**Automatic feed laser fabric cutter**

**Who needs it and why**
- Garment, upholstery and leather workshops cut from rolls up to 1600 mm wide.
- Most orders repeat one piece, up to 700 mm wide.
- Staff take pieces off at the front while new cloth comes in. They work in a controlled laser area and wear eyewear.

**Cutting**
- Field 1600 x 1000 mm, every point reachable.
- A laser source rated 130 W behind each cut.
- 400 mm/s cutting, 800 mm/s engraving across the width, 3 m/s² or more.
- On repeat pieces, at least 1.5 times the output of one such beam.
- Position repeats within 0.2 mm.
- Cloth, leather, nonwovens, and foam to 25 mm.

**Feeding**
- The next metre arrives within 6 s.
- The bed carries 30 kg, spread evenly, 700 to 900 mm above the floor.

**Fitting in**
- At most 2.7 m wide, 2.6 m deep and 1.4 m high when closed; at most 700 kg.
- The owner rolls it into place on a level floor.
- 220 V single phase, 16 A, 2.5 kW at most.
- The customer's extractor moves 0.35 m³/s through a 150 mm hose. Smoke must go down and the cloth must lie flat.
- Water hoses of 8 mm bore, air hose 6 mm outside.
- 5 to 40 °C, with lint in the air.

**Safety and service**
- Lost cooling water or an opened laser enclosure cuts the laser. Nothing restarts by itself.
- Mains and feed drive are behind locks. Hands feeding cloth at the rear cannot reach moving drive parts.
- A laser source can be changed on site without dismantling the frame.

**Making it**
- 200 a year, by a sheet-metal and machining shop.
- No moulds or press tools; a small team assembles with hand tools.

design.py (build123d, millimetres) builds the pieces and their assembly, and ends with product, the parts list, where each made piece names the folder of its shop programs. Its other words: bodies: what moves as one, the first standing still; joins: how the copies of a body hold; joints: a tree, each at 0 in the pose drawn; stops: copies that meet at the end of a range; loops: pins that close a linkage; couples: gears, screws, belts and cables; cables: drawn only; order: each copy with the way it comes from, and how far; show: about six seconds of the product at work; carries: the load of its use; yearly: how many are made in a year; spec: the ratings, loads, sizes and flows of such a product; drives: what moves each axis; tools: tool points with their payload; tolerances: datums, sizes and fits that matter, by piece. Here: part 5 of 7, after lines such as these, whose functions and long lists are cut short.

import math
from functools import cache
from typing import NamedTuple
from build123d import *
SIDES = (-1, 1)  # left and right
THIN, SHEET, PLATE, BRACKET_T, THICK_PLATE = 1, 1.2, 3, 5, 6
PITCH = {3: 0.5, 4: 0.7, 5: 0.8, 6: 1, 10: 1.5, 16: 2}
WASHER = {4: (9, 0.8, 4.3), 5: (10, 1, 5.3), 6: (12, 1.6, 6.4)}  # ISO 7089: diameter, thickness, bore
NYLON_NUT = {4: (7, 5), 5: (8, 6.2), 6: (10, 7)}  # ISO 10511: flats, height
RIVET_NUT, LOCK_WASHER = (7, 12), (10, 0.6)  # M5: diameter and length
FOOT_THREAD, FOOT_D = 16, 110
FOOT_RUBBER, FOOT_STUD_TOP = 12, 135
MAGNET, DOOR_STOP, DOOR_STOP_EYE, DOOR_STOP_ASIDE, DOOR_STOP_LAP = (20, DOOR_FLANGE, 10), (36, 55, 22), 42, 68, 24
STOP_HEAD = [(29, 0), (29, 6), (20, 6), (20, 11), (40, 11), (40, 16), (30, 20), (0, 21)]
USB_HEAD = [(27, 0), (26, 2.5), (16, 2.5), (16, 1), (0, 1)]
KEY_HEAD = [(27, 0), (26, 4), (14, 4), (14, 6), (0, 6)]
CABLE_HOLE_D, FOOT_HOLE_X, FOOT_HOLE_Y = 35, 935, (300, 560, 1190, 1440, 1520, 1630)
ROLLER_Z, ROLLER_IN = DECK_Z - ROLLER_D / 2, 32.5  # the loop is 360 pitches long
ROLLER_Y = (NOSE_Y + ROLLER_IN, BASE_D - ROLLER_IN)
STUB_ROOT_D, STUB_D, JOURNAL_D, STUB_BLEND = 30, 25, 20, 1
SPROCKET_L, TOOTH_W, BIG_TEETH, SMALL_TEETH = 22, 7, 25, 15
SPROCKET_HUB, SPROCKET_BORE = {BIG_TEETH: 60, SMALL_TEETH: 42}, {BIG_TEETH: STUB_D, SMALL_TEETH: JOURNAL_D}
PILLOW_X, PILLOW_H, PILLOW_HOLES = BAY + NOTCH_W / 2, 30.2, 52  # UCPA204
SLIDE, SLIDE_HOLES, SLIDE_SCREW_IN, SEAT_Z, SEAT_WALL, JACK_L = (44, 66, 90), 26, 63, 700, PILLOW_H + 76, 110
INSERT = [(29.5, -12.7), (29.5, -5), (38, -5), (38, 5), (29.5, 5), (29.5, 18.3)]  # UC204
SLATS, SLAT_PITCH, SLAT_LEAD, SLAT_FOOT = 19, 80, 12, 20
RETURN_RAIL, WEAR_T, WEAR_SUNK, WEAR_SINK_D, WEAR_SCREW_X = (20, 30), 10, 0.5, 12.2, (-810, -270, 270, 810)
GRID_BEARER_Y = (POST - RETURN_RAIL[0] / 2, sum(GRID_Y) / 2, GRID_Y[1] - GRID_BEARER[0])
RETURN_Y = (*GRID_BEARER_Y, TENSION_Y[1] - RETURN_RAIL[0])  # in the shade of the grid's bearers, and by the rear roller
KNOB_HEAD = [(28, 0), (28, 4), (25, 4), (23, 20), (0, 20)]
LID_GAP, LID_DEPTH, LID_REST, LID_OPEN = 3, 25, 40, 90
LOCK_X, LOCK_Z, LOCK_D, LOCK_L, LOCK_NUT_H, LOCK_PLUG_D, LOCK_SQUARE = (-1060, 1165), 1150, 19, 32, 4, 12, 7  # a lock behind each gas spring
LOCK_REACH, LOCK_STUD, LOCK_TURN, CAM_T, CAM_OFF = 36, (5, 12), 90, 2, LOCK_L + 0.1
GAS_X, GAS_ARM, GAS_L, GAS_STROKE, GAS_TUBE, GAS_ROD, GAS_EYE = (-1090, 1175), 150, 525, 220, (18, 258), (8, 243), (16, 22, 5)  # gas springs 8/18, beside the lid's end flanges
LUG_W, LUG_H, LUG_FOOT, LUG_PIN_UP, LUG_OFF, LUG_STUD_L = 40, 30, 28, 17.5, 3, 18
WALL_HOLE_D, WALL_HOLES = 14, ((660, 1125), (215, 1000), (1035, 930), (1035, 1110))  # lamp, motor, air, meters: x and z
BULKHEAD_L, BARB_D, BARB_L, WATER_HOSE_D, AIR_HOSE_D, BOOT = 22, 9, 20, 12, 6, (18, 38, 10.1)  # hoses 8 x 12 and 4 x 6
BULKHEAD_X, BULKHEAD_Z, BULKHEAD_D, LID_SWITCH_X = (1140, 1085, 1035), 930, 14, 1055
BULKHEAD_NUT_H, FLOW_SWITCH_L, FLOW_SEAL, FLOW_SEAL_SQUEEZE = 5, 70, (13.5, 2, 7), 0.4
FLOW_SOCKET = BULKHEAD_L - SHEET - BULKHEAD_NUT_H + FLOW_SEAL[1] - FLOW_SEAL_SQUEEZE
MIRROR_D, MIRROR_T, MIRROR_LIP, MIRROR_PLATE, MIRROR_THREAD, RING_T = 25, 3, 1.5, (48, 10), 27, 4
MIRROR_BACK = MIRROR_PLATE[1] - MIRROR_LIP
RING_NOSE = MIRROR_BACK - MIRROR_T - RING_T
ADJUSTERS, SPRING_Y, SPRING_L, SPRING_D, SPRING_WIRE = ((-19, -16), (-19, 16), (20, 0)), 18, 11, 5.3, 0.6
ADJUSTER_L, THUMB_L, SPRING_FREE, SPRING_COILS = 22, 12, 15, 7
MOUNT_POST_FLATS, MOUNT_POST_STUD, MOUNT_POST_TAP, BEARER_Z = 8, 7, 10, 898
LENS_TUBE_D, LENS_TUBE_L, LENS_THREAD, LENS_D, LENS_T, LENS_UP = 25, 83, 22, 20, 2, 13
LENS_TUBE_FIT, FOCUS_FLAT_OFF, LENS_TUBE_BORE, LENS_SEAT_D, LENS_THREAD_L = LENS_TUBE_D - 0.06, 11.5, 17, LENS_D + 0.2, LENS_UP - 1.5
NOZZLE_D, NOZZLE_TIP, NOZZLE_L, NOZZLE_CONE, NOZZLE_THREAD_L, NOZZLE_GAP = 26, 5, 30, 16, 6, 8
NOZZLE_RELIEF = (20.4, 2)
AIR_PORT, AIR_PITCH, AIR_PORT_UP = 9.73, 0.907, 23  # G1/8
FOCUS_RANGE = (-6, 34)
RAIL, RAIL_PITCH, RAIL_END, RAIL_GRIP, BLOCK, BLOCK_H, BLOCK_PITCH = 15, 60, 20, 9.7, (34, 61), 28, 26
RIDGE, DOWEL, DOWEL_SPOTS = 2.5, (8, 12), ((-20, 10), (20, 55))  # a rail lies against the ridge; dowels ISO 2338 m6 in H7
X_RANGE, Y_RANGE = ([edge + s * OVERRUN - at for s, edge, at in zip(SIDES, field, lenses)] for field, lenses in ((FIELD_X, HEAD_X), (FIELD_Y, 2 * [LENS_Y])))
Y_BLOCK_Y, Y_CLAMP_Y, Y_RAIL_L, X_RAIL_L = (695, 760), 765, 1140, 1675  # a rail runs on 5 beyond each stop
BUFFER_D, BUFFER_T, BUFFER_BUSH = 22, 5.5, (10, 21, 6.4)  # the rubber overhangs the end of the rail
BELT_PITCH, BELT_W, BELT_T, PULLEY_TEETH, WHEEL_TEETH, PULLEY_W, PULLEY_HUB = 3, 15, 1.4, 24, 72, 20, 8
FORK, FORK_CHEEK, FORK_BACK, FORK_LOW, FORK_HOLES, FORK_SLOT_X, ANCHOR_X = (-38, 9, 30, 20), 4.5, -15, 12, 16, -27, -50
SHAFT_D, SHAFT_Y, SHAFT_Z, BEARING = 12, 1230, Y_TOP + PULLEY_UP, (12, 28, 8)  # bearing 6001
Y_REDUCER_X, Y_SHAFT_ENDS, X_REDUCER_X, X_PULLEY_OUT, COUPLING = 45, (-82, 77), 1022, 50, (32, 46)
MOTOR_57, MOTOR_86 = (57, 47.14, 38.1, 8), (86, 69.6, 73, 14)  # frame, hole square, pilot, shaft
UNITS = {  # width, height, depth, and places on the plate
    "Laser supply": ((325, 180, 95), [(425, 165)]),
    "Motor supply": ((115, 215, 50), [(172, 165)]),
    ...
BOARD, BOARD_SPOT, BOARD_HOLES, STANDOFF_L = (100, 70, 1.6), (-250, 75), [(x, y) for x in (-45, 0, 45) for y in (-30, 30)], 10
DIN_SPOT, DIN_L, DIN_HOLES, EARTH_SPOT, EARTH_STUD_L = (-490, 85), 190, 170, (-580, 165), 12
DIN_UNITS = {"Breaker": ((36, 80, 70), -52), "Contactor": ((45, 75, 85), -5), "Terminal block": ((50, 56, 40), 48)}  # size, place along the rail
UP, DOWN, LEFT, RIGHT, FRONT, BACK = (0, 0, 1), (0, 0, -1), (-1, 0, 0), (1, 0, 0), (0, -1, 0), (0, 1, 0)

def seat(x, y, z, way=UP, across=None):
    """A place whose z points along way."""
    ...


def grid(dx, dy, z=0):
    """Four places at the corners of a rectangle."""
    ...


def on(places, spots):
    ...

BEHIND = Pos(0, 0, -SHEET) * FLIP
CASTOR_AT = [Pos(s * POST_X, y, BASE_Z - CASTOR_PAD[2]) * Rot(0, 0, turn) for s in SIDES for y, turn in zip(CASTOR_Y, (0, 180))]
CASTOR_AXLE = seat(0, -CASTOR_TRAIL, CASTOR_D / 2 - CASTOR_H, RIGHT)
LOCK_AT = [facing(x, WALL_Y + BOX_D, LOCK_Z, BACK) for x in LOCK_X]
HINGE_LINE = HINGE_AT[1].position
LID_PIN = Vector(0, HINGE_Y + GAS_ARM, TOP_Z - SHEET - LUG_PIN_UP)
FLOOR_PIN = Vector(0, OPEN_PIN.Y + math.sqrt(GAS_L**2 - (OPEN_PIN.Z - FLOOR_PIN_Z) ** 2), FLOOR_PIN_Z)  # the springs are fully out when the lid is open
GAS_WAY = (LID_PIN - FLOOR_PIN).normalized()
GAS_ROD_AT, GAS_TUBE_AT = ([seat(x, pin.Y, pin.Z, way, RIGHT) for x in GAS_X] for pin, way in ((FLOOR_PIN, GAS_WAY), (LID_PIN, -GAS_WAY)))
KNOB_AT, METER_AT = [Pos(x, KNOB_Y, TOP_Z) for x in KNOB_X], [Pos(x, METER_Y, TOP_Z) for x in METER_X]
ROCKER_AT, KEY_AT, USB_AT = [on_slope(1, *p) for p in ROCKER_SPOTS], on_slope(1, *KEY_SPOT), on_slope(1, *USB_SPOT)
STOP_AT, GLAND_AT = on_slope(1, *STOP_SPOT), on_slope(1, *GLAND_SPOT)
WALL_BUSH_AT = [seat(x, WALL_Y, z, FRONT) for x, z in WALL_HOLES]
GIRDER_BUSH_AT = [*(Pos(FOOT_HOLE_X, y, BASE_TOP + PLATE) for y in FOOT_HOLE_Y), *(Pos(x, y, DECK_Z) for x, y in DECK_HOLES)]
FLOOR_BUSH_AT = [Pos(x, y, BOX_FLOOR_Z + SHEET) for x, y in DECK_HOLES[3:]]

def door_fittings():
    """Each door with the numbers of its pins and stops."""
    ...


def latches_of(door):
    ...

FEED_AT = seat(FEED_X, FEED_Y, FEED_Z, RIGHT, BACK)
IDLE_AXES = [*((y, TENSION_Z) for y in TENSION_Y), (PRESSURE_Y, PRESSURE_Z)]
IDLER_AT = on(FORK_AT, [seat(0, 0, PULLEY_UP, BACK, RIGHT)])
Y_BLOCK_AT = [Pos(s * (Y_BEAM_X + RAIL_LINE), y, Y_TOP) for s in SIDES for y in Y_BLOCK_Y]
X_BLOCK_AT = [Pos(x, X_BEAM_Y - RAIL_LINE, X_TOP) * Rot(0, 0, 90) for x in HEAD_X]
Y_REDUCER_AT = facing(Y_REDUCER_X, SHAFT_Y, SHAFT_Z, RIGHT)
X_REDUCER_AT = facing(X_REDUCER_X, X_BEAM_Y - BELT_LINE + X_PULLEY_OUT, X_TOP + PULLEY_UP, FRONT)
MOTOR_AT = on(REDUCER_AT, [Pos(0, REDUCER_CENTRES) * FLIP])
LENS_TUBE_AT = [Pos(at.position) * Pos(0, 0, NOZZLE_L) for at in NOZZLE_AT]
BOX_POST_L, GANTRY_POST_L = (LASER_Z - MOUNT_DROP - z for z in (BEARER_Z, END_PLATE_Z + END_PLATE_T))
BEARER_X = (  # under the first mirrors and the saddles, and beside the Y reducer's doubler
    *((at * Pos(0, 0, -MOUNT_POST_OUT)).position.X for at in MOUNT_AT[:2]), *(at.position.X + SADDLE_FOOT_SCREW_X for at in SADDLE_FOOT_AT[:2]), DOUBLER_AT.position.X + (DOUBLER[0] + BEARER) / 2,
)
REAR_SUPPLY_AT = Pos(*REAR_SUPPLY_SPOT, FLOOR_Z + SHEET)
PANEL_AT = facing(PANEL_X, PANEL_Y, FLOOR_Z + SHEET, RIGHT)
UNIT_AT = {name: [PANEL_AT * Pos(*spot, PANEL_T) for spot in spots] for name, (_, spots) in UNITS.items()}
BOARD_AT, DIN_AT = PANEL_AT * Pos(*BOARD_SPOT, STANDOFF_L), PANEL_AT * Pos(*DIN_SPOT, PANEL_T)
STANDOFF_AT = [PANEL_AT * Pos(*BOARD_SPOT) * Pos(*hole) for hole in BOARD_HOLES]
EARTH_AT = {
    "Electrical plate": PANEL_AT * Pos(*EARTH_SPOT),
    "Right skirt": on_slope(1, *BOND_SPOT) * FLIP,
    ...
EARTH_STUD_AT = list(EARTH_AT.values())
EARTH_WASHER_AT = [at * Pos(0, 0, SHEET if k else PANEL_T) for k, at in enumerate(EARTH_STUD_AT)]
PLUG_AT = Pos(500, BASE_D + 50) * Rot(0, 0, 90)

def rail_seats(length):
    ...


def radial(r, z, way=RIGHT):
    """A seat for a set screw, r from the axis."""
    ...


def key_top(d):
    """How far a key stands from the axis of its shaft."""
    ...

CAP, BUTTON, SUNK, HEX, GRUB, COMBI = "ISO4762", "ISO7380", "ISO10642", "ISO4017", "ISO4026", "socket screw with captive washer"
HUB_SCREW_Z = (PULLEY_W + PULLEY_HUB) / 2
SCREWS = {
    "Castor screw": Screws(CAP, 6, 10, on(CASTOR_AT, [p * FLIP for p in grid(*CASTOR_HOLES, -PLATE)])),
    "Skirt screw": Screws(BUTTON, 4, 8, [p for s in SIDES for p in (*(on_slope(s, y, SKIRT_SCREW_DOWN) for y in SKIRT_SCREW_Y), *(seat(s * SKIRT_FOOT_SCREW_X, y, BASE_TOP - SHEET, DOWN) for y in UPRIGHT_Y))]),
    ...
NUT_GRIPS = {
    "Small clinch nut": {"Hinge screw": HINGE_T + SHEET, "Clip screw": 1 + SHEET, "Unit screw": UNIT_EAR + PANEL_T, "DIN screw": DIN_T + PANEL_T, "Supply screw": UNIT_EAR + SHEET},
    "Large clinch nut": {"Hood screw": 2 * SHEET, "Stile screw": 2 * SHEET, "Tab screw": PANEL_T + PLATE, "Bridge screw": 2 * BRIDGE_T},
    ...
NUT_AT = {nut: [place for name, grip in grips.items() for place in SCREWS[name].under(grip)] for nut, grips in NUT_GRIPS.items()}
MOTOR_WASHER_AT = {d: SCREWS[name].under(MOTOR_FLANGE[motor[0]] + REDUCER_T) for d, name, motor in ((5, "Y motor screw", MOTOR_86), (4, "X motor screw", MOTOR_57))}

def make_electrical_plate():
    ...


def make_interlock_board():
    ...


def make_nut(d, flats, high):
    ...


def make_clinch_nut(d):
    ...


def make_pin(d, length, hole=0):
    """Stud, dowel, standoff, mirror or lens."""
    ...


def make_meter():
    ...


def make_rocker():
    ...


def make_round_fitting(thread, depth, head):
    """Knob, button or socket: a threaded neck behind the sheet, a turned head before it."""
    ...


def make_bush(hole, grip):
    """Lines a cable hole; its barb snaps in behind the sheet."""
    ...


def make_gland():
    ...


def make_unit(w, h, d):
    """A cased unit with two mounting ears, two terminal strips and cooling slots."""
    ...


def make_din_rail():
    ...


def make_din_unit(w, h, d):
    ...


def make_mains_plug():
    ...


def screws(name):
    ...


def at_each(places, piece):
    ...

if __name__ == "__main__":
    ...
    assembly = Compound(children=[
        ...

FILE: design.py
        *at_each(METER_AT, make_meter()),  # Meter
        KEY_AT * make_round_fitting(22, 30, KEY_HEAD),  # Enable switch-1
        *at_each(KNOB_AT, make_round_fitting(16, 30, KNOB_HEAD)),  # Current knob
        *at_each(on(KNOB_AT, [BEHIND]), make_nut(16, 19, 4)),  # Knob nut
        *at_each(ROCKER_AT, make_rocker()),  # Rocker
        STOP_AT * make_round_fitting(22, 36, STOP_HEAD),  # Stop button-1
        USB_AT * make_round_fitting(22, 24, USB_HEAD),  # Data socket-1
        *at_each(on([STOP_AT, KEY_AT, USB_AT], [BEHIND]), make_nut(22, 26, 4)),  # Panel nut
        GLAND_AT * make_gland(),  # Gland-1
        GLAND_AT * BEHIND * make_nut(20, 24, 5),  # Gland nut-1
        PLUG_AT * make_mains_plug(),  # Mains plug-1
        PANEL_AT * make_electrical_plate(),  # Electrical plate-1
        *at_each([*UNIT_AT["Laser supply"], REAR_SUPPLY_AT], make_unit(*UNITS["Laser supply"][0])),  # Laser supply
        *at_each(UNIT_AT["Motor supply"], make_unit(*UNITS["Motor supply"][0])),  # Motor supply
        *at_each(UNIT_AT["Driver"], make_unit(*UNITS["Driver"][0])),  # Driver
        *at_each(UNIT_AT["Controller"], make_unit(*UNITS["Controller"][0])),  # Controller
        *at_each(UNIT_AT["Logic supply"], make_unit(*UNITS["Logic supply"][0])),  # Logic supply
        *at_each(UNIT_AT["Mains filter"], make_unit(*UNITS["Mains filter"][0])),  # Mains filter
        DIN_AT * make_din_rail(),  # DIN rail-1
        DIN_AT * Pos(DIN_UNITS["Breaker"][1], 0) * make_din_unit(*DIN_UNITS["Breaker"][0]),  # Breaker-1
        DIN_AT * Pos(DIN_UNITS["Contactor"][1], 0) * make_din_unit(*DIN_UNITS["Contactor"][0]),  # Contactor-1
        DIN_AT * Pos(DIN_UNITS["Terminal block"][1], 0) * make_din_unit(*DIN_UNITS["Terminal block"][0]),  # Terminal block-1
        BOARD_AT * make_interlock_board(),  # Interlock board-1
        *at_each(STANDOFF_AT, make_pin(4.2, STANDOFF_L, 3)),  # Standoff
        *at_each(EARTH_STUD_AT, make_pin(5, EARTH_STUD_L)),  # Earth stud

        *at_each(EARTH_WASHER_AT, make_pin(*LOCK_WASHER, 5.3)),  # Earth washer
        *at_each(on(EARTH_WASHER_AT, [Pos(0, 0, LOCK_WASHER[1])]), make_nut(5, 8, 4.7)),  # Earth nut
        *at_each(NUT_AT["Rivet nut"], make_pin(*RIVET_NUT, 5)),  # Rivet nut
        *at_each(WALL_BUSH_AT, make_bush(WALL_HOLE_D, SHEET)),  # Wall bush
        *at_each(GIRDER_BUSH_AT, make_bush(CABLE_HOLE_D, PLATE)),  # Girder bush
        *at_each(FLOOR_BUSH_AT, make_bush(CABLE_HOLE_D, SHEET)),  # Floor bush
        *at_each(NUT_AT["Tray clinch nut"], make_clinch_nut(3)),  # Tray clinch nut
        *at_each(NUT_AT["Small clinch nut"], make_clinch_nut(4)),  # Small clinch nut
        *at_each(NUT_AT["Large clinch nut"], make_clinch_nut(5)),  # Large clinch nut
        *at_each(MOTOR_WASHER_AT[5], make_pin(*WASHER[5])),  # Y motor washer
        *at_each(MOTOR_WASHER_AT[4], make_pin(*WASHER[4])),  # X motor washer
        *at_each(on(MOTOR_WASHER_AT[5], [Pos(0, 0, WASHER[5][1])]), make_nut(5, *NYLON_NUT[5])),  # Y motor nut
        *at_each(on(MOTOR_WASHER_AT[4], [Pos(0, 0, WASHER[4][1])]), make_nut(4, *NYLON_NUT[4])),  # X motor nut
        *screws("Rear guard screw"),  # Rear guard screw
        *screws("Buffer screw"),  # Buffer screw
        *screws("Tray end screw"),  # Tray end screw
        *screws("Tab screw"),  # Tab screw
        *screws("DIN screw"),  # DIN screw
        *screws("Castor screw"),  # Castor screw
        *screws("Skirt screw"),  # Skirt screw
        *screws("Deck screw"),  # Deck screw
        *screws("Guard screw"),  # Guard screw
        *screws("Bridge screw"),  # Bridge screw
        *screws("Strip screw"),  # Strip screw
        *screws("Pillow screw"),  # Pillow screw
        *screws("Slide screw"),  # Slide screw
        *screws("Flange bolt"),  # Flange bolt
        *screws("Cradle screw"),  # Cradle screw
        *screws("Feed screw"),  # Feed screw
        *screws("Sprocket screw"),  # Sprocket screw
        *screws("Insert screw"),  # Insert screw
        *screws("Box screw"),  # Box screw
        *screws("Arm screw"),  # Arm screw
        *screws("Hood screw"),  # Hood screw
        *screws("Stile screw"),  # Stile screw
        *screws("Hinge screw"),  # Hinge screw
        *screws("Clip screw"),  # Clip screw
        *screws("Switch screw"),  # Switch screw
        *screws("Lock screw"),  # Lock screw
        *screws("Y beam screw"),  # Y beam screw
        *screws("X beam screw"),  # X beam screw
        *screws("Rail screw"),  # Rail screw
        *screws("Y block screw"),  # Y block screw
        *screws("X block screw"),  # X block screw
        *screws("Y jaw screw"),  # Y jaw screw
        *screws("X jaw screw"),  # X jaw screw
        *screws("Anchor screw"),  # Anchor screw
        *screws("Fork screw"),  # Fork screw
        *screws("Tension screw"),  # Tension screw
        *screws("Sensor screw"),  # Sensor screw
        *screws("Shaft block screw"),  # Shaft block screw
        *screws("Cartridge screw"),  # Cartridge screw
        *screws("Y motor screw"),  # Y motor screw
        *screws("X motor screw"),  # X motor screw
        *screws("Y reducer screw"),  # Y reducer screw
        *screws("X reducer screw"),  # X reducer screw
        *screws("Pulley screw"),  # Pulley screw
        *screws("Coupling screw"),  # Coupling screw
        *screws("Tray screw"),  # Tray screw
        *screws("Chain end screw"),  # Chain end screw
        *screws("Carriage screw"),  # Carriage screw
        *screws("Upright screw"),  # Upright screw
        *screws("Shelf screw"),  # Shelf screw
        *screws("Grid screw"),  # Grid screw
        *screws("Supply screw"),  # Supply screw
        *screws("Mirror block screw"),  # Mirror block screw
        *screws("Spring screw"),  # Spring screw
        *screws("Bracket screw"),  # Bracket screw
        *screws("Sleeve screw"),  # Sleeve screw
        *screws("Saddle foot screw"),  # Saddle foot screw
        *screws("Saddle screw"),  # Saddle screw
        *screws("Saddle cap screw"),  # Saddle cap screw
        *screws("Unit screw"),  # Unit screw
        *screws("Board screw"),  # Board screw
    ])


# What the pieces are


def xyz(v):
    return [round(c, 3) + 0.0 for c in Vector(v)]


def spot(place, x=0, y=0, z=0):
    return (place * Pos(x, y, z)).position


def way_of(place, way=UP):
    return spot(place, *way) - place.position


def named(name, *numbers):
    return [f"{name}-{k}" for k in numbers or (1,)]


def run(name, first, last):
    return named(name, *range(first, last + 1))


def share(k, count):
    """The numbers of the k-th set of so many copies."""
    return range(count * (k - 1) + 1, count * k + 1)


def kth(k, *names):
    return [f"{name}-{k}" for name in names]


def ones(*names):
    return kth(1, *names)


def thread(male, d, pitch, z0, z1, places=(Location(),)):
    return [{"male": male, "d": d, "pitch": pitch, "from": xyz(spot(p, z=z0)), "to": xyz(spot(p, z=z1))} for p in places]


def made(material, finish, *names, **more):
    return {name: {"folder": name.lower().replace(" ", "_"), "material": material, "finish": finish, **more} for name in names}


def bought(what, material, finish, grams, threads=None, **more):
    return {"bought": what, "material": material, "finish": finish, "grams": grams, **({"threads": threads} if threads else {}), **more}


def pulley(teeth, shaft, grams):
    return bought(f"timing pulley HTD 3M-15, {teeth} teeth, bore {shaft}", "aluminium 6061-T6", "aluminium", grams, thread(False, 4, 0.7, shaft / 2, shaft / 2 + 4.5, [radial(0, HUB_SCREW_Z, BACK)]))


def sprocket(teeth, grams):
    shaft = SPROCKET_BORE[teeth]
    return bought(f"sprocket 08B-1, {teeth} teeth, bore {shaft} with keyway", "steel C45", "steel", grams, thread(False, 6, 1, key_top(shaft) + 0.3, SPROCKET_HUB[teeth] / 2, [radial(0, 8)]))


def screw_piece(kind):
    if kind.standard == COMBI:
        return bought(f"{COMBI} M{kind.d}x{kind.length}", "bolt steel 23MnB4", "zinc steel", {4: 2, 5: 4, 6: 7}[kind.d], thread(True, kind.d, PITCH[kind.d], 0, -kind.length))
    return {"bought": f"{kind.standard} M{kind.d}x{kind.length}"}


def lock_nut(d, pitch, high, grams, material="brass C360", finish="nickel"):
    return bought(f"lock nut M{d}x{pitch}", material, finish, grams, thread(False, d, pitch, 0, high))


WHITE, SLATE, BLACK, DARK, RED = "#f2f2f4 paint", "#3d4258 paint", "#1c1c1f paint", "#1c1c1f anodised", "#b3202a anodised"
SHEET_STEEL, STEEL, ALUMINIUM, EXTRUSION = "steel DC01", "mild steel S235", "aluminium 6061-T6", "aluminium 6063-T6"
Y_MOTOR, X_MOTOR = "stepper motor NEMA 34, 48 V 4.2 A, 3 N m", "stepper motor NEMA 23, 48 V 3.5 A, 1.5 N m"
FEED_MOTOR = "stepper motor NEMA 34, 48 V 5 A, 6.8 N m, with planetary gearbox 5:1"
PILLOW, FLANGE, IDLER = "pillow block bearing UCPA204", "flange bearing UCFL204", "idler pulley HTD 3M-15, 24 teeth, on ball bearings, bore 5"
CASTOR, HINGE, GUIDE = "swivel castor 75, 200 kg", "hinge 60 x 44", "linear guide HGR15 with HGH15CA blocks"
LASER_TUBE, TOUCH_PANEL, FOOT = "sealed CO2 laser tube 130 W, 80 x 1650, water cooled", "touch panel 7 inch, 24 V 4 W", "levelling foot M16, 110, with rubber pad"
GAS_SPRING, BALL_BEARING = f"gas spring 8/18, 80 N, oil damped, {GAS_L} long, stroke {GAS_STROKE}, eyes 6", "deep groove ball bearing 6001-2RS"
BUFFER, LOCK = f"rubber buffer ring {BUFFER_D}, bonded on a steel bush for M6", f"keyed cam lock M{LOCK_D}x1, {LOCK_L} long, quarter turn"
INSERT_THREAD = thread(False, 6, 1, JOURNAL_D / 2, INSERT[-1][0] / 2, [radial(0, 14, BACK)])
BULKHEAD_THREAD = thread(True, BULKHEAD_D, 1.5, 0, -BULKHEAD_L)
BLOCK_THREADS = thread(False, 4, 0.7, 0, -6, grid(BLOCK_PITCH, BLOCK_PITCH, BLOCK_H))
PLATE_THREAD = thread(False, MIRROR_THREAD, 1, MIRROR_BACK, MIRROR_BACK - RING_T - 0.5) + thread(False, 4, 0.7, MIRROR_BACK, -MIRROR_LIP, [Pos(*p) for p in ADJUSTERS])

PIECES = {
    **made(STEEL, WHITE, "Post", "Foot plate", "Side sill", "Mullion", "Cross rail", "Castor pad", "Feed plate", "Short duct", "Long duct", "Bearing seat", "Left ledge", "Right ledge"),
    **made(STEEL, WHITE, "Left arm sill", "Right arm sill", "Arm lintel", "Box foot", "Bearer", "Return rail", "Panel tab", "Door stop"),
    **made(STEEL, WHITE, "Floor lug", folder="lug"),
    **made(STEEL, SLATE, "Lid lug", folder="lug"),
    **made(SHEET_STEEL, WHITE, "Floor", "Funnel slope", "Funnel front", "Funnel rear", "Duct stay", "Scrap drawer", "Left girder", "Right girder", "Rib", "Cheek", "Notch liner"),
    **made(SHEET_STEEL, WHITE, "Left skirt", "Right skirt", "Left hood", "Right hood", "Arm side", "Arm rim", "Box front", "Box rear", "Box end", "Box floor", "Wall doubler", "Lid rest", "Chain guard"),
    **made(SHEET_STEEL, WHITE, "Cabinet roof", "Fan plate", "Drawer guide", "Baffle", "Arm stile", "Cloth bridge", "Bridge post", "Left rear guard", "Right rear guard"),
    **made(SHEET_STEEL, SLATE, "End door", "Side door", "Rear side door", "Duct door", "Left arm door", "Right arm door", "Lid"),
    **made(SHEET_STEEL, "blackened steel", "Deck panel", "Deck nose", "Deck slat", "Grid edge"),
    **made(STEEL, "blackened steel", "Grid bearer"),
    **made(SHEET_STEEL, BLACK, "Chain tray", "Saddle foot"),
    **made(STEEL, BLACK, "Mirror bracket", "Bearing slide"),
    **made("galvanised steel DX51D", "zinc steel", "Electrical plate"),
    **made("aluminium 5052-H32", "#4a4d5a paint", "Name plate", folder="sign"),
    **made("aluminium 5052-H32", "#f0dc1e paint", "Warning plate", folder="sign"),
    **made(STEEL, "#8d9096 paint", "Roller tube", "Roller disc", "Roller stub", "Idle tube", "Idle stub"),
    **made("acetal (POM)", "black plastic", "Cradle", "Tube saddle", "Saddle cap"),
    **made("phenolic laminate", "black plastic", "Wear strip"),  # grows with heat nearly as its steel rail does, and does not melt in stray light
    **made(EXTRUSION, "aluminium", "Left Y beam", "Right Y beam", "X beam"),
    **made(ALUMINIUM, DARK, "Left end plate", "Right end plate", "Head plate", "Y reducer plate", "X reducer plate", "Cartridge", "Shaft block", "Idler fork", "Idler anchor"),
    **made(ALUMINIUM, DARK, "Belt pad", "Belt jaw", "Head upright"),
    **made("aluminium 5052-H32", DARK, "Carriage bracket"),
    **made(ALUMINIUM, DARK, "Mirror plate", threads=PLATE_THREAD),
    **made(ALUMINIUM, RED, "Head mirror plate", folder="mirror_plate", threads=PLATE_THREAD),
    **made(ALUMINIUM, RED, "Head block", folder="mirror_block"),
    **made(ALUMINIUM, RED, "Sleeve", "Head shelf"),
    **made(ALUMINIUM, RED, "Lens tube", threads=thread(False, LENS_THREAD, 1, 0, LENS_THREAD_L)),
    **made(ALUMINIUM, RED, "Nozzle", threads=thread(True, LENS_THREAD, 1, NOZZLE_L + NOZZLE_RELIEF[1], NOZZLE_L + NOZZLE_THREAD_L)),
    **made("brass C360", "brass", "Lens ring", threads=thread(True, LENS_THREAD, 1, 0, RING_T)),
    **made("brass C360", "brass", "Mirror ring", threads=thread(True, MIRROR_THREAD, 1, RING_NOSE, RING_NOSE + RING_T)),
    **made("spring steel", "steel", "Mirror spring"),
    **made("steel C45", "steel", "Y reducer shaft", "X reducer shaft", "Left half shaft", "Right half shaft"),
    **made("FR4", "green plastic", "Interlock board"),
    **{name: screw_piece(kind) for name, kind in SCREWS.items()},
    **{name: {**screw_piece(SCREWS[name]), "finish": "blackened steel"} for name in ("Hood screw", "Stile screw")},
    "Tray clinch nut": {"bought": "CLINCH M3"},
    "Lug stud": {"bought": f"STUD M6x{LUG_STUD_L}"},
    "Lug nut": {"bought": "ISO7040 M6"},
    "Y motor nut": {"bought": "ISO7040 M5"},
    "X motor nut": {"bought": "ISO10511 M4"},
    "Y motor washer": {"bought": "ISO7089 M5"},
    "X motor washer": {"bought": "ISO7089 M4"},
    "Small clinch nut": {"bought": "CLINCH M4"},
    "Large clinch nut": {"bought": "CLINCH M5"},
    "Rivet nut": bought("blind rivet nut M5, knurled, with flush head", STEEL, "zinc steel", 2, thread(False, 5, 0.8, 0, RIVET_NUT[1])),
    "Earth washer": bought("toothed lock washer DIN 6798 A 5.3", "spring steel", "zinc steel", 0.3),
    "Wall bush": bought(f"snap-in cable bush {WALL_HOLE_D}, for sheet {SHEET}", "PA6", "black plastic", 0.5),
    "Girder bush": bought(f"snap-in cable bush {CABLE_HOLE_D}, for sheet {PLATE}", "PA6", "black plastic", 2),
    "Floor bush": bought(f"snap-in cable bush {CABLE_HOLE_D}, for sheet {SHEET}", "PA6", "black plastic", 2),
    "Standoff": {"bought": f"STANDOFF M3x{STANDOFF_L}"},
    "Earth stud": {"bought": f"STUD M5x{EARTH_STUD_L}"},
    "Earth nut": {"bought": "ISO4032 M5"},
    "Door pin": {"bought": "STUD M6x8"},
    "Foot nut": {"bought": "ISO4032 M16"},
    "Flange nut": {"bought": "ISO4032 M10"},
    "Jack nut": {"bought": "ISO4032 M10"},
    "Jack stud": {"bought": f"ROD M10x{JACK_L}"},
    "Lock stud": {"bought": f"STUD M{LOCK_STUD[0]}x{LOCK_STUD[1]}"},
    "Dowel": {"bought": f"ISO2338 {DOWEL[0]}x{DOWEL[1]}"},
    "Adjuster nut": {"bought": "ISO4035 M4", "finish": "brass"},
    "Idler pin": {"bought": f"ISO2338 5x{FORK[2]}"},
    "Inner ring": bought(BALL_BEARING, "bearing steel 100Cr6", "steel", 7),
    "Outer ring": bought(BALL_BEARING, "bearing steel 100Cr6", "steel", 14),
    "Shaft spacer": bought("spacer ring 12 x 16 x 5", STEEL, "zinc steel", 3),
    "Guard spacer": bought("spacer sleeve for M5, 10 x 12", STEEL, "zinc steel", 5),
    **{
        f"{name} mirror post": bought(f"hexagon spacer M4x{length}, male and female", STEEL, "blackened steel", grams, thread(True, 4, 0.7, -length, -length - MOUNT_POST_STUD) + thread(False, 4, 0.7, 0, -MOUNT_POST_TAP))
        for name, length, grams in (("Long", BOX_POST_L, 28), ("Short", GANTRY_POST_L, 21))
    },
    "Key": bought("parallel key DIN 6885 A 8 x 7 x 40", "steel C45", "steel", 17),
    "Foot": bought(FOOT, STEEL, "zinc steel", 900, thread(True, FOOT_THREAD, 2, 62, FOOT_STUD_TOP)),
    "Foot rubber": bought(FOOT, "rubber", "#d8a62a plastic", 120),
    "Castor plate": bought(CASTOR, STEEL, "blackened steel", 180),
    "Castor fork": bought(CASTOR, STEEL, "blackened steel", 270),
    "Castor wheel": bought(CASTOR, "PA6", "black plastic", 120),
    "Latch": bought("flush push latch 90 x 26, snap-in, with spring bolt and key lock", "zinc", "chrome", 95),
    "Door magnet": bought("neodymium bar pot magnet 20 x 25, 135 N, with a stud M6", STEEL, "zinc steel", 60, thread(True, 6, 1, 0, -MAGNET[2])),
    "Lock barrel": bought(LOCK, "zinc", "chrome", 35, thread(True, LOCK_D, 1, 0, -20)),
    "Lock plug": bought(LOCK, "zinc", "chrome", 22, thread(False, 4, 0.7, -0.2, -11, [LOCK_AT[0].inverse() * SCREWS["Lock screw"].seats[0]])),
    "Lock cam": bought(f"hook cam {LOCK_REACH} for a cam lock, square {LOCK_SQUARE}", STEEL, "zinc steel", 12),
    "Lock nut": lock_nut(LOCK_D, 1, LOCK_NUT_H, 5),
    "Fixed leaf": bought(HINGE, "zinc", BLACK, 55),
    "Lid leaf": bought(HINGE, "zinc", BLACK, 50),
    "Gas spring rod": bought(GAS_SPRING, "steel C45", "chrome", 105),
    "Gas spring tube": bought(GAS_SPRING, STEEL, BLACK, 170),
    "Roller cover": bought("roller sleeve 90 x 100, 1670 long", "rubber NBR", "#7a2f2c plastic", 3000),
    "Sprocket": sprocket(BIG_TEETH, 680),
    "Feed sprocket": sprocket(SMALL_TEETH, 260),
    "Pillow block": bought(PILLOW, "cast iron", "#2f5a52 paint", 420, thread(False, 10, 1.5, 0, -13, [seat(s * PILLOW_HOLES / 2, -PILLOW_H, 0, FRONT) for s in SIDES])),
    "Pillow insert": bought(PILLOW, "bearing steel 100Cr6", "steel", 130, INSERT_THREAD),
    "Flange bearing": bought(FLANGE, "cast iron", "#2f5a52 paint", 350),
    "Flange insert": bought(FLANGE, "bearing steel 100Cr6", "steel", 130, INSERT_THREAD),
    "Mesh": bought("wire mesh conveyor belt 1700 wide, cross rods at 12.7, joined by a rod", "stainless steel 304", "#3c3c3e stainless steel", 30000),
    "Edge chain": bought("hollow-pin roller chain 08B", "stainless steel 304", "blackened steel", 2000),
    "Drive chain": bought("roller chain 08B-1", "steel C45", "blackened steel", 500),
    "Feed motor": bought(FEED_MOTOR, STEEL, BLACK, 5200, thread(False, 6, 1, 0, -14, grid(MOTOR_86[1], MOTOR_86[1]))),
    "Feed rotor": bought(FEED_MOTOR, STEEL, "steel", 1100),
    "Feed output": bought(FEED_MOTOR, "steel C45", "steel", 700),
    "Y motor": bought(Y_MOTOR, STEEL, BLACK, 1700),
    "Y rotor": bought(Y_MOTOR, STEEL, "steel", 650),
    "X motor": bought(X_MOTOR, STEEL, BLACK, 800),
    "X rotor": bought(X_MOTOR, STEEL, "steel", 280),
    "Y rail": bought(GUIDE, "bearing steel 100Cr6", "steel", 1650),
    "X rail": bought(GUIDE, "bearing steel 100Cr6", "steel", 2430),
    "Y block": bought(GUIDE, "bearing steel 100Cr6", "steel", 180, BLOCK_THREADS),
    "X block": bought(GUIDE, "bearing steel 100Cr6", "steel", 180, BLOCK_THREADS),
    "Buffer": bought(BUFFER, "rubber", "black rubber", 3),
    "Buffer bush": bought(BUFFER, STEEL, "zinc steel", 7),
    "Home sensor": bought("inductive sensor 24 V NPN, 5 mm, 18 x 36", "PBT-GF30", "#2a6fb8 plastic", 20),
    "Idler": bought(IDLER, ALUMINIUM, BLACK, 18),
    "Idler core": bought(IDLER, "bearing steel 100Cr6", "steel", 8),
    "Y belt": bought("timing belt HTD 3M-15, steel corded, open, 2340 long", "rubber PU", "black rubber", 90),
    "X belt": bought("timing belt HTD 3M-15, steel corded, open, 3970 long", "rubber PU", "black rubber", 150),
    "Reducer belt": bought("timing belt HTD 330-3M-15", "rubber CR", "black rubber", 13),
    "Drive pulley": pulley(PULLEY_TEETH, SHAFT_D, 20),
    "Reducer wheel": pulley(WHEEL_TEETH, SHAFT_D, 195),
    "Y motor pulley": pulley(PULLEY_TEETH, MOTOR_86[3], 19),
    "X motor pulley": pulley(PULLEY_TEETH, MOTOR_57[3], 22),
    "Coupling": bought("disc coupling 32 x 46, bores 12", ALUMINIUM, "aluminium", 75, thread(False, 5, 0.8, SHAFT_D / 2, COUPLING[0] / 2, [radial(0, s * 15, BACK) for s in SIDES])),
    "Chain end": bought("end link of a drag chain 15 x 20", "PA6-GF30", "black plastic", 9),
    "Sticker": bought("warning label 205 x 30", "PVC", "#f0dc1e plastic", 2),
    "Thumb screw": bought(f"knurled thumb screw M4x{THUMB_L}", "brass C360", "brass", 8, thread(True, 4, 0.7, 0, -THUMB_L)),
    "Adjuster": bought(f"knurled adjusting screw M4x{ADJUSTER_L}", "brass C360", "brass", 6, thread(True, 4, 0.7, 0, -ADJUSTER_L)),
    "Lens": bought("ZnSe lens 20, focal length 50.8", "glass", "#e8b030 plastic", 3),
    "Mirror": bought("molybdenum mirror 25 x 3", "stainless steel 304", "chrome", 15),
    "Air elbow": bought("push-in throttle elbow 1/8 with sealant on its thread, for hose 6", "brass C360", "nickel", 24, thread(True, AIR_PORT, AIR_PITCH, 0, -5)),
    "Tube jacket": bought(LASER_TUBE, "glass", "clear", 2200),
    "Tube bore": bought(LASER_TUBE, "glass", "clear", 1300),
    "Tube cap": bought(LASER_TUBE, ALUMINIUM, "aluminium", 90),
    "Tube tape": bought("self-adhesive rubber tape 20 x 2", "rubber EPDM", "black rubber", 12),
    "Anode boot": bought("insulating boot 40 kV, 18 x 38", "silicone", "white plastic", 8),
    "Water outlet": bought("bulkhead fitting M14x1.5 with a tail for hose 8", "brass C360", "brass", 40, BULKHEAD_THREAD),
    "Water inlet": bought("bulkhead fitting M14x1.5 with two tails for hose 8", "brass C360", "brass", 45, BULKHEAD_THREAD),
    "Air inlet": bought("push-in bulkhead union M14x1.5 for hose 6", "brass C360", "nickel", 35, BULKHEAD_THREAD),
    "Air tee": bought("push-in bulkhead tee M14x1.5 for hose 6", "brass C360", "nickel", 55, BULKHEAD_THREAD),
    "Bulkhead nut": lock_nut(BULKHEAD_D, 1.5, BULKHEAD_NUT_H, 7, finish="brass"),
    "Flow switch": bought("water flow switch 24 V 0.5 A, M14x1.5", "PA6", "black plastic", 60, thread(False, BULKHEAD_D, 1.5, 0, -FLOW_SOCKET)),
    "Flow seal": bought("flat seal 7 x 13.5 x 2", "rubber EPDM", "black rubber", 0.3),
    "Lid switch": bought("plunger switch 24 V 3 A, travel 6, drawn half pressed", "PA6", "black plastic", 50, thread(False, 4, 0.7, 0, 10, [Pos(s * 10, 0) for s in SIDES])),
    "Lamp": bought("LED batten 220 V 18 W, double insulated", "PC", "white plastic", 190),
    "Lamp clip": bought("spring clip for an LED batten", "stainless spring steel 301", "steel", 6),
    "Touch panel": bought(TOUCH_PANEL, "ABS", "#24252b plastic", 450),
    "Touch screen": bought(TOUCH_PANEL, "glass", "#b9bcc6 plastic", 40),
    "Meter": bought("snap-in milliammeter 79 x 43, 0 to 50 mA", "ABS", "black plastic", 45),
    "Enable switch": bought("key switch 22, off - on - start with spring return from start, two contacts 24 V 3 A", "PA6", "#c9cbd2 plastic", 30, thread(True, 22, 1, 0, -10)),
    "Current knob": bought("potentiometer 10k with knob, 16", "PA6", "black plastic", 20, thread(True, 16, 1, 0, -10)),
    "Knob nut": lock_nut(16, 1, 4, 4),
    "Rocker": bought("rocker switch 22 x 30, 250 V 16 A, two poles", "PA6", "#c4202a plastic", 15),
    "Stop button": bought("emergency stop button 22, 24 V 3 A, latching", "PA6", "#c4202a plastic", 45, thread(True, 22, 1, 0, -10)),
    "Data socket": bought("panel socket 22, RJ45", "PA6", "#c9cbd2 plastic", 15, thread(True, 22, 1, 0, -10)),
    "Panel nut": lock_nut(22, 1, 4, 7),
    "Gland": bought("cable gland M20x1.5", "PA6", "black plastic", 12, thread(True, 20, 1.5, 0, -14)),
    "Gland nut": lock_nut(20, 1.5, 5, 1, "PA6", "black plastic"),
    "Mains plug": bought("mains plug 250 V 16 A with earth", "PVC", "black plastic", 60),
    "Laser supply": bought("CO2 laser power supply 220 V 900 W, 28 kV 30 mA, with fan", ALUMINIUM, BLACK, 4000),
    "Motor supply": bought("switching power supply 220 V to 48 V 10.5 A, with fan", ALUMINIUM, "aluminium", 1200),
    "Logic supply": bought("switching power supply 220 V to 24 V 3.2 A", ALUMINIUM, "aluminium", 350),
    "Fan": bought("snap-in filter fan 24 V 3 W, for a hole 92 x 92", "ABS V0", "black plastic", 190),
    "Driver": bought("stepper driver 24 to 80 V, 7.2 A peak", ALUMINIUM, BLACK, 600),
    "Controller": bought("four-axis laser controller 24 V 1.5 A, with two laser outputs and a protection input", SHEET_STEEL, BLACK, 650),
    "Mains filter": bought("mains filter 250 V 16 A", SHEET_STEEL, "nickel", 200),
    "DIN rail": bought("DIN rail 35 x 7.5, 190 long", "galvanised steel DX51D", "zinc steel", 62),
    "Breaker": bought("circuit breaker 230 V C16, two poles", "PA6", "white plastic", 220),
    "Contactor": bought("contactor 230 V 18 A, coil 24 V 5 W", "PA6", "grey plastic", 380),
    "Terminal block": bought("terminal block 250 V 32 A, L N PE", "PA6", "grey plastic", 90),
}

# What moves

Y_RAIL_SCREWS = 2 * len(rail_seats(Y_RAIL_L))
DRIVE_RATIO, FEED_RATIO = 360 / (PULLEY_TEETH * BELT_PITCH), 5  # degrees a mm; planetary gearbox


def every(*names):
    return [copy for name in names for copy in run(name, 1, len(SCREWS[name].seats))]


def nuts(name, part=slice(None)):
    """The clinch nuts or rivet nuts of these screws."""
    nut = next(nut for nut, grips in NUT_GRIPS.items() if name in grips)
    served = [screws for screws in NUT_GRIPS[nut] for _ in SCREWS[screws].seats]
    return [f"{nut}-{k}" for k, screws in enumerate(served, 1) if screws == name][part]


def nuts_on(side, *names):
    """Those on the left (1) or right (2)."""
    return [copy for name in names for half in [len(SCREWS[name].seats) // 2] for copy in nuts(name, slice((side - 1) * half, side * half))]


def deck_nuts(side):
    return [copy for name in ("Deck screw", "Grid screw") for copy, at in zip(nuts(name), SCREWS[name].seats) if (at.position.X > 0) == (side == 2)]


def earth_set(piece):
    return [f"Earth {what}-{list(EARTH_AT).index(piece) + 1}" for what in ("stud", "washer", "nut")]


GIRDER_SCREWS = ("Y beam screw", "Cradle screw", "Rear guard screw")
WALL_NUTS, LID_NUTS = [*nuts_on(1, "Hinge screw"), *nuts("Clip screw"), *nuts("Hood screw"), *nuts("Stile screw")], nuts_on(2, "Hinge screw")
PANEL_NUTS = [*nuts("Unit screw"), *nuts("DIN screw")]


def of_mirror(k):
    """What a mirror mount holds, beside its block and plate."""
    return [*named("Mirror", k), *named("Mirror ring", k), *(c for name in ("Mirror spring", "Spring screw") for c in run(name, 2 * k - 1, 2 * k)), *(c for name in ("Adjuster", "Adjuster nut") for c in run(name, 3 * k - 2, 3 * k))]


def of_head(k):
    screws = {"X block screw": 4, "X jaw screw": 4, "Carriage screw": 4, "Upright screw": 2, "Shelf screw": 2, "Sleeve screw": 3, "Mirror block screw": 2}
    return [
        *kth(k, "X block", "Head plate", "Carriage bracket", "Head upright", "Head shelf", "Sleeve", "Thumb screw", "Head block", "Head mirror plate"), *kth(k + 2, "Belt pad", "Belt jaw"),
        *(c for name, count in screws.items() for c in named(name, *share(k, count))), f"Chain end-{2 * k + 2}", *named("Chain end screw", *share(k + 2, 2)), *of_mirror(k + 4),
    ]


def of_roller(k, *sprockets):
    ends = [c for name in ("Roller stub", "Key", "Pillow insert", "Insert screw") for c in run(name, 2 * k - 1, 2 * k)]
    return [f"Roller tube-{k}", f"Roller cover-{k}", *run("Roller disc", 4 * k - 3, 4 * k), *ends, *named("Sprocket", *sprockets), *named("Sprocket screw", *sprockets)]


def of_idle_roller(k):
    return [f"Idle tube-{k}", *run("Idle stub", 2 * k - 1, 2 * k)]


HEADS_BY_SIDE = (("head", "x", "lens tube", "focus"), ("second head", "second x", "second lens tube", "second focus"))  # carriage and lens tube, each with its joint
LOCKS = ("left lid lock", "right lid lock")
LID_WELDMENT = ["Lid-1", *run("Lock stud", 1, 2), *LID_NUTS, *run("Lid lug", 1, 2), *run("Lug stud", 3, 4), *earth_set("Lid")]
BODIES = {
    "frame": [],
    "gantry": [
        *ones("Left end plate", "Right end plate", "X beam", "X rail", "X belt", "X reducer plate", "X motor", "Chain tray", "Sticker", "Air tee"), "Bulkhead nut-4",
        *every("Y block screw", "Y jaw screw", "X beam screw", "X reducer screw", "X motor screw", "Tray screw"), *run("Bracket screw", 5, 8), *run("Dowel", 1, 4),
        *run("Y block", 1, 4), *run("Belt pad", 1, 2), *run("Belt jaw", 1, 2), *every("Rail screw")[Y_RAIL_SCREWS:], *(c for name in ("Buffer", "Buffer bush", "Buffer screw") for c in run(name, 5, 6)),
        *run("X motor washer", 1, 4), *run("X motor nut", 1, 4), *every("Tray end screw"), *nuts("Tray end screw"), *nuts("Tray screw"),
        "Home sensor-2", *run("Sensor screw", 3, 4), "Cartridge-2", *run("Cartridge screw", 4, 6), *run("Outer ring", 3, 4), "Reducer belt-2",
        "Idler fork-3", "Idler anchor-3", "Idler core-3", "Idler pin-3", "Tension screw-3", *run("Anchor screw", 5, 6), *run("Fork screw", 5, 6),
        *named("Chain end", 2, 3, 5), *run("Chain end screw", 3, 4), *run("Short mirror post", 1, 4), *(c for k in (3, 4) for c in (*kth(k, "Mirror bracket", "Mirror plate"), *of_mirror(k))),
    ],
    **{head: of_head(k) for k, (head, *_) in enumerate(HEADS_BY_SIDE, 1)},
    **{tube: kth(k, "Lens tube", "Lens", "Lens ring", "Nozzle", "Air elbow") for k, (_, _, tube, _) in enumerate(HEADS_BY_SIDE, 1)},
    "y shaft": [*ones("Y reducer shaft", "Left half shaft", "Right half shaft", "Reducer wheel"), *named("Inner ring", 1, 2, 5, 6), *run("Coupling", 1, 2), *every("Coupling screw"), *run("Drive pulley", 1, 2), *run("Shaft spacer", 1, 2), *named("Pulley screw", 1, 2, 4)],
    "y rotor": ["Y rotor-1", "Y motor pulley-1", "Pulley screw-6"],
    "x shaft": ["X reducer shaft-1", "Reducer wheel-2", "Drive pulley-3", *run("Inner ring", 3, 4), *named("Pulley screw", 3, 5)],
    "x rotor": ["X rotor-1", "X motor pulley-1", "Pulley screw-7"],
    "left idler": ["Idler-1"],
    "right idler": ["Idler-2"],
    "x idler": ["Idler-3"],
    "front roller": of_roller(1, 1, 2),
    "rear roller": of_roller(2, 3, 4, 5),
    "front tension roller": [*of_idle_roller(1), *run("Flange insert", 1, 2), *run("Insert screw", 5, 6)],
    "rear tension roller": [*of_idle_roller(2), *run("Flange insert", 3, 4), *run("Insert screw", 7, 8)],
    "pressure roller": of_idle_roller(3),
    "feed shaft": ["Feed output-1", "Feed sprocket-1", "Sprocket screw-6"],
    "feed rotor": ["Feed rotor-1"],
    "lid": [*LID_WELDMENT, *run("Lid leaf", 1, 3), *run("Hinge screw", 7, 12), *run("Lug nut", 3, 4)],
    **{lock: kth(k, "Lock plug", "Lock cam", "Lock screw") for k, lock in enumerate(LOCKS, 1)},
    **{f"castor {part} {k}": [f"Castor {part}-{k}"] for k in range(1, 5) for part in ("fork", "wheel")},
    **{f"{side} gas {half}": [f"Gas spring {half}-{k}"] for k, side in enumerate(("left", "right"), 1) for half in ("rod", "tube")},
}


def joint(name, kind, parent, child, at, axis, **more):
    return {"name": name, "type": kind, "on": parent, "moves": child, "at": xyz(at), "axis": list(axis), **more}


def turns(body, parent, at, axis, **more):
    return joint(body, "hinge", parent, body, at, axis, **more)


GAS_SPARE = round(GAS_L - (LID_PIN - FLOOR_PIN).length, 2)
JOINTS = [
    joint("y", "slide", "frame", "gantry", Y_BLOCK_AT[0].position, BACK, range=list(Y_RANGE)),
    # Both heads are clamped to one belt and cut the same shape side by side; each sweeps its half of the 1600, with 40 of overlap.
    # Their spacing is changed by shifting the second jaw on the belt, and with that jaw off the first head cuts wide shapes alone; that refit is no joint
    *(joint(slide, "slide", "gantry", head, at.position, RIGHT, range=list(X_RANGE)) for (head, slide, _, _), at in zip(HEADS_BY_SIDE, X_BLOCK_AT)),
    joint("feed", "hinge", "frame", "rear roller", (0, ROLLER_Y[1], ROLLER_Z), RIGHT),
    *(
        joint(focus, "slide", head, tube, at.position, UP, range=list(FOCUS_RANGE), holds_by=kth(k, "Thumb screw", "Lens tube"))
        for k, ((head, _, tube, focus), at) in enumerate(zip(HEADS_BY_SIDE, LENS_TUBE_AT), 1)
    ),
    *(turns(lock, "frame", at.position, FRONT, range=[0, LOCK_TURN], holds_by=kth(k, "Lock barrel", "Lock plug")) for k, (lock, at) in enumerate(zip(LOCKS, LOCK_AT), 1)),
    # The gas springs outweigh the lid at every angle, 29 N m against 22 when shut and 13 against 1 when open: it never falls, and is pushed shut and locked.
    # Each spring pushes along an end flange straight into a lock, so the lid does not bow, and lies on the rest beside its switch.
    turns("lid", "frame", HINGE_LINE, RIGHT, range=[0, LID_OPEN], after=dict.fromkeys(LOCKS, LOCK_TURN), holds_by=["Gas spring rod-1", "Gas spring tube-1"]),
    *(j for side, at in zip(("left", "right"), GAS_ROD_AT) for j in (
        turns(f"{side} gas rod", "frame", at.position, RIGHT),
        joint(f"{side} gas tube", "slide", f"{side} gas rod", f"{side} gas tube", at.position, xyz(GAS_WAY), range=[GAS_SPARE - GAS_STROKE, GAS_SPARE]),
    )),
    turns("y shaft", "frame", Y_REDUCER_AT.position, RIGHT),
    turns("y rotor", "frame", MOTOR_AT[0].position, RIGHT),
    turns("left idler", "frame", IDLER_AT[0].position, RIGHT),
    turns("right idler", "frame", IDLER_AT[1].position, RIGHT),
    turns("x shaft", "gantry", X_REDUCER_AT.position, BACK),
    turns("x rotor", "gantry", MOTOR_AT[1].position, BACK),
    turns("x idler", "gantry", IDLER_AT[2].position, BACK),
    turns("front roller", "frame", (0, ROLLER_Y[0], ROLLER_Z), RIGHT),
    turns("front tension roller", "frame", (0, *IDLE_AXES[0]), RIGHT),
    turns("rear tension roller", "frame", (0, *IDLE_AXES[1]), RIGHT),
    turns("pressure roller", "frame", (0, *IDLE_AXES[2]), RIGHT, lifts_off=True),
    turns("feed shaft", "frame", FEED_AT.position, RIGHT),
    turns("feed rotor", "frame", FEED_AT.position, RIGHT),
    *(j for k, at in enumerate(CASTOR_AT, 1) for j in (
        turns(f"castor fork {k}", "frame", at.position, UP),
        turns(f"castor wheel {k}", f"castor fork {k}", (at * CASTOR_AXLE).position, RIGHT),
    )),
]


def belted(follows, drive, between, belt, **more):
    return {"follows": follows, "drive": drive, "between": list(between), "belt": belt, **more}


COUPLES = [
    belted("y shaft", "y", ("Drive pulley-1", "Belt jaw-1"), "Y belt-1", ratio=-DRIVE_RATIO),
    belted("y rotor", "y shaft", ("Y motor pulley-1", "Reducer wheel-1"), "Reducer belt-1"),
    belted("left idler", "y shaft", ("Idler-1", "Drive pulley-1"), "Y belt-1"),
    belted("right idler", "y shaft", ("Idler-2", "Drive pulley-2"), "Y belt-2"),
    belted("x shaft", "x", ("Drive pulley-3", "Belt jaw-3"), "X belt-1", ratio=DRIVE_RATIO),
    belted("second x", "x", ("Belt jaw-4", "Belt jaw-3"), "X belt-1", ratio=1),
    belted("x rotor", "x shaft", ("X motor pulley-1", "Reducer wheel-2"), "Reducer belt-2"),
    belted("x idler", "x shaft", ("Idler-3", "Drive pulley-3"), "X belt-1"),
    belted("feed shaft", "feed", ("Feed sprocket-1", "Sprocket-5"), "Drive chain-1", ratio=BIG_TEETH / SMALL_TEETH),
    {"follows": "feed rotor", "drive": "feed shaft", "ratio": FEED_RATIO, "between": ["Feed rotor-1", "Feed output-1"], "unit": True},
    belted("front roller", "feed", ("Roller cover-1", "Roller cover-2"), "Mesh-1"),
    belted("front tension roller", "feed", ("Idle tube-1", "Roller cover-2"), "Mesh-1"),
    belted("rear tension roller", "feed", ("Idle tube-2", "Roller cover-2"), "Mesh-1"),
    belted("pressure roller", "feed", ("Idle tube-3", "Roller cover-2"), "Mesh-1", crossed=True),
]

# How the pieces are joined


def joined(how, piece, *others):
    return [[other, piece, how] for other in others]

SIDE_NAMES, BEARERS, RETURN_RAILS = ("Left", "Right"), run("Bearer", 1, len(BEARER_X)), run("Return rail", 1, len(RETURN_Y))
GRID_BEARERS, DECK_SLATS = run("Grid bearer", 1, len(GRID_BEARER_Y)), run("Deck slat", 1, SLATS)
DOOR_HEADS = ["Cross rail-4", "Cross rail-6", *3 * ["Right girder-1"], *3 * ["Left girder-1"], "Arm lintel-1", "Arm lintel-2"]
# Welds are MAG, stitched on sheet, with spot welds where sheets lap; the seams of the suction box are sealed before coating.
JOINS = [
    *[j for k, side in enumerate(SIDE_NAMES, 1) for j in (
        *joined("weld", f"Side sill-{k}", "Cross rail-2", *(c for name in ("Post", "Mullion", "Castor pad") for c in run(name, 2 * k - 1, 2 * k))),
        *joined("weld", f"Post-{2 * k - 1}", f"Foot plate-{2 * k - 1}", "Cross rail-1", "Cross rail-4"),
        *joined("weld", f"Post-{2 * k}", f"Foot plate-{2 * k}", "Cross rail-3", "Cross rail-6"),
        *joined("weld", f"Mullion-{2 * k}", "Cross rail-5"),
        *joined("weld", f"{side} girder-1", f"{side} ledge-1", *run("Rib", 3 * k - 2, 3 * k), *(c for name in ("Post", "Mullion") for c in run(name, 2 * k - 1, 2 * k)), *(c for name in ("Cheek", "Bearing seat", "Notch liner") for c in named(name, k, k + 2))),
        *joined("weld", f"{side} girder-1", f"Funnel slope-{k}", "Cabinet roof-1"),
        *joined("weld", f"Baffle-{k}", "Left girder-1", "Right girder-1"),
        *joined("weld", "Floor-1", f"Panel tab-{k + 2}"),
        *joined("weld", f"Funnel slope-{k}", "Funnel front-1", "Funnel rear-1", *run("Return rail", 2, 3)),
        *joined("weld", f"Drawer guide-{k}", "Funnel front-1", "Funnel rear-1", "Floor-1"),
        *joined("weld", f"{side} hood-1", f"Arm side-{k}", f"Arm rim-{k}"),
        *joined("weld", f"Arm side-{k}", f"{side} arm sill-1", f"Arm lintel-{k}", f"Arm stile-{k}"),
        *joined("weld", f"Box end-{k}", "Box front-1", "Box rear-1", "Box floor-1"),
        *joined("weld", f"Box foot-{k}", "Box front-1", "Box rear-1", "Box floor-1"),
        *joined("weld", f"Chain guard-{k}", f"Bridge post-{k}"),
        *joined("weld", f"Roller tube-{k}", *run("Roller disc", 4 * k - 3, 4 * k)),
        *joined("glue", f"Roller tube-{k}", f"Roller cover-{k}"),
        *joined("snap", "Lamp-1", f"Lamp clip-{k}"),
        *(j for cap in named("Tube cap", *share(k, 2)) for j in joined("glue", cap, *kth(k, "Tube jacket", "Tube bore"))),
        *joined("glue", f"Tube cap-{2 * k}", f"Anode boot-{k}"),
        *joined("glue", f"Tube jacket-{k}", *named("Tube tape", *share(k, 2))),
        *(j for n in share(k, 2) for j in joined("clamp", f"Tube tape-{n}", f"Saddle cap-{n}")),
        *joined("weld", "Mesh-1", f"Edge chain-{k}"),  # the cross rods pass through the hollow pins and end in welded washers
        *joined("weld", "Box floor-1", f"Floor lug-{k}"),
        *joined("weld", "Lid-1", f"Lid lug-{k}"),
        *joined("press", f"Floor lug-{k}", f"Lug stud-{k}"),
        *joined("press", f"Lid lug-{k}", f"Lug stud-{k + 2}"),
        *joined("press", f"{side} end plate-1", *run("Dowel", 2 * k - 1, 2 * k)),
        *joined("crimp", f"{side} girder-1", *nuts_on(k, *GIRDER_SCREWS)),
        *joined("crimp", f"{side} arm sill-1", *nuts_on(k, "Arm screw")),
        *joined("crimp", f"{side} Y beam-1", *nuts_on(k, "Shaft block screw")),
        *joined("crimp", f"Box foot-{k}", *nuts_on(k, "Box screw")),
        *joined("crimp", f"{side} ledge-1", *deck_nuts(k)),
    )],
    *joined("weld", "Floor-1", *run("Cross rail", 1, 3), *run("Side sill", 1, 2), *ones("Funnel rear", "Duct stay")),
    *joined("weld", "Cross rail-4", "Funnel front-1", "Panel tab-1"),
    *joined("weld", "Cross rail-5", "Panel tab-2"),
    *joined("weld", "Cabinet roof-1", *run("Cross rail", 5, 6), "Return rail-4"),
    *joined("weld", "Funnel front-1", "Return rail-1"),
    *joined("weld", "Fan plate-1", *named("Cross rail", 1, 4)),
    *[[head, stop, "weld"] for (_, _, numbers), head in zip(door_fittings(), DOOR_HEADS) for stop in named("Door stop", *numbers)],
    *[j for strip in (*DECK_SLATS, *run("Grid edge", 1, 2)) for j in joined("weld", strip, *GRID_BEARERS)],
    *joined("weld", "Deck nose-1", *DECK_SLATS),
    *joined("weld", "Feed plate-1", *run("Cross rail", 5, 6)),
    *joined("weld", "Short duct-1", "Funnel rear-1", "Long duct-1"),
    *joined("weld", "Long duct-1", "Duct stay-1"),
    *joined("weld", "Box front-1", "Box floor-1", "Wall doubler-1", *BEARERS),
    *joined("weld", "Wall doubler-1", BEARERS[-1]),
    *joined("weld", "Box rear-1", "Box floor-1", *run("Lid rest", 1, 3), *BEARERS),
    *[j for k in range(1, 5) for j in joined("weld", f"Roller stub-{k}", *run("Roller disc", 2 * k - 1, 2 * k))],
    *[j for k in range(1, 4) for j in joined("weld", f"Idle tube-{k}", *run("Idle stub", 2 * k - 1, 2 * k))],
    *[j for k in range(1, 4) for j in joined("glue", f"Idler fork-{k}", f"Idler pin-{k}")],
    *joined("press", "Box front-1", *WALL_NUTS),
    *joined("press", "Cloth bridge-1", *nuts("Bridge screw")),
    *joined("press", "Lid-1", *LID_NUTS, *run("Lock stud", 1, 2)),
    *joined("press", "Floor-1", *nuts("Supply screw")),
    *[[nut, f"Panel tab-{k}", "press"] for k, nut in enumerate(nuts("Tab screw"), 1)],
    *joined("press", "Chain tray-1", *nuts("Tray end screw")),
    *joined("press", "Electrical plate-1", *PANEL_NUTS, *run("Standoff", 1, len(BOARD_HOLES))),
    *[j for piece in EARTH_AT for j in joined("press", f"{piece}-1", earth_set(piece)[0])],
    *joined("crimp", "X beam-1", *nuts("Tray screw")),
    *[[nut, RETURN_RAILS[k // len(WEAR_SCREW_X)], "crimp"] for k, nut in enumerate(nuts("Strip screw"))],
    *joined("snap", "Box front-1", *run("Wall bush", 1, len(WALL_BUSH_AT))),
    *joined("snap", "Right girder-1", *run("Girder bush", 1, len(GIRDER_BUSH_AT))),
    *joined("snap", "Box floor-1", *run("Floor bush", 1, len(FLOOR_BUSH_AT))),
    *joined("press", "Y reducer shaft-1", *run("Inner ring", 1, 2)),
    *joined("press", "X reducer shaft-1", *run("Inner ring", 3, 4)),
    *[j for k, side in enumerate(SIDE_NAMES, 5) for j in joined("press", f"{side} half shaft-1", f"Inner ring-{k}")],
    *[j for door, _, numbers in door_fittings() for j in (*joined("press", door, *named("Door pin", *numbers)), *joined("snap", door, *named("Latch", *latches_of(door))))],
    *[j for (door, _, _), head in zip(door_fittings(), DOOR_HEADS) for j in joined("snap", head, *named("Latch", *latches_of(door)))],
    *[[door, f"Door magnet-{k}", "magnet"] for k, (door, _, _) in enumerate(door_fittings(), 1)],
    *joined("snap", "Fan plate-1", "Fan-1"),
    *joined("snap", "Right hood-1", "Touch panel-1", *run("Meter", 1, 2)),
    *joined("snap", "Right skirt-1", *run("Rocker", 1, 4)),
    *joined("snap", "DIN rail-1", *ones(*DIN_UNITS)),
    *joined("glue", "Touch panel-1", "Touch screen-1"),
    *joined("glue", "Left hood-1", "Name plate-1"),
    *joined("glue", "Right hood-1", "Warning plate-1"),
    *joined("glue", "X beam-1", "Sticker-1"),
    *joined("rests", "Floor-1", "Scrap drawer-1"),  # it slides out between its guides once the front door is off
]

# Order of assembly
# The jack studs and the screws on the gantry, the heads, the pulleys and the sprockets are set with thread locker. The Y beams are shimmed level and set parallel.
# Each rail is clamped against its ridge and is the jig for its own tapped holes, with a drill bush in its counterbores; it then stays with that beam.
# Welded parts are coated before bushes, rivet nuts and earth leads go in; the steps leave the coating out


def put(copies, way, travel, **more):
    return {"put": [copies] if isinstance(copies, str) else copies, "from": xyz(way), "travel": travel, **more}


def lead(copies, *moves, **more):
    """A way in by several straight moves, told from the place outward."""
    return {"put": [copies] if isinstance(copies, str) else copies, "path": [xyz(move) for move in moves], **more}


def lay(copies, how="threaded"):
    return {"put": [copies] if isinstance(copies, str) else copies, "in_place": how}


def group(name, first, *steps):
    return {"group": name, "steps": [{"put": [first] if isinstance(first, str) else first}, *steps]}


def along(name, places, way, travel, *numbers):
    """Steps for copies that come in along an axis of their own; those that come the same way share a step."""
    steps = {}
    for k in numbers or range(1, len(places) + 1):
        steps.setdefault(tuple(xyz(way_of(places[k - 1], way))), []).append(f"{name}-{k}")
    return [put(copies, way, travel) for way, copies in steps.items()]


def screw(name, *numbers):
    return along(name, SCREWS[name].seats, UP, SCREWS[name].length + 2, *numbers)
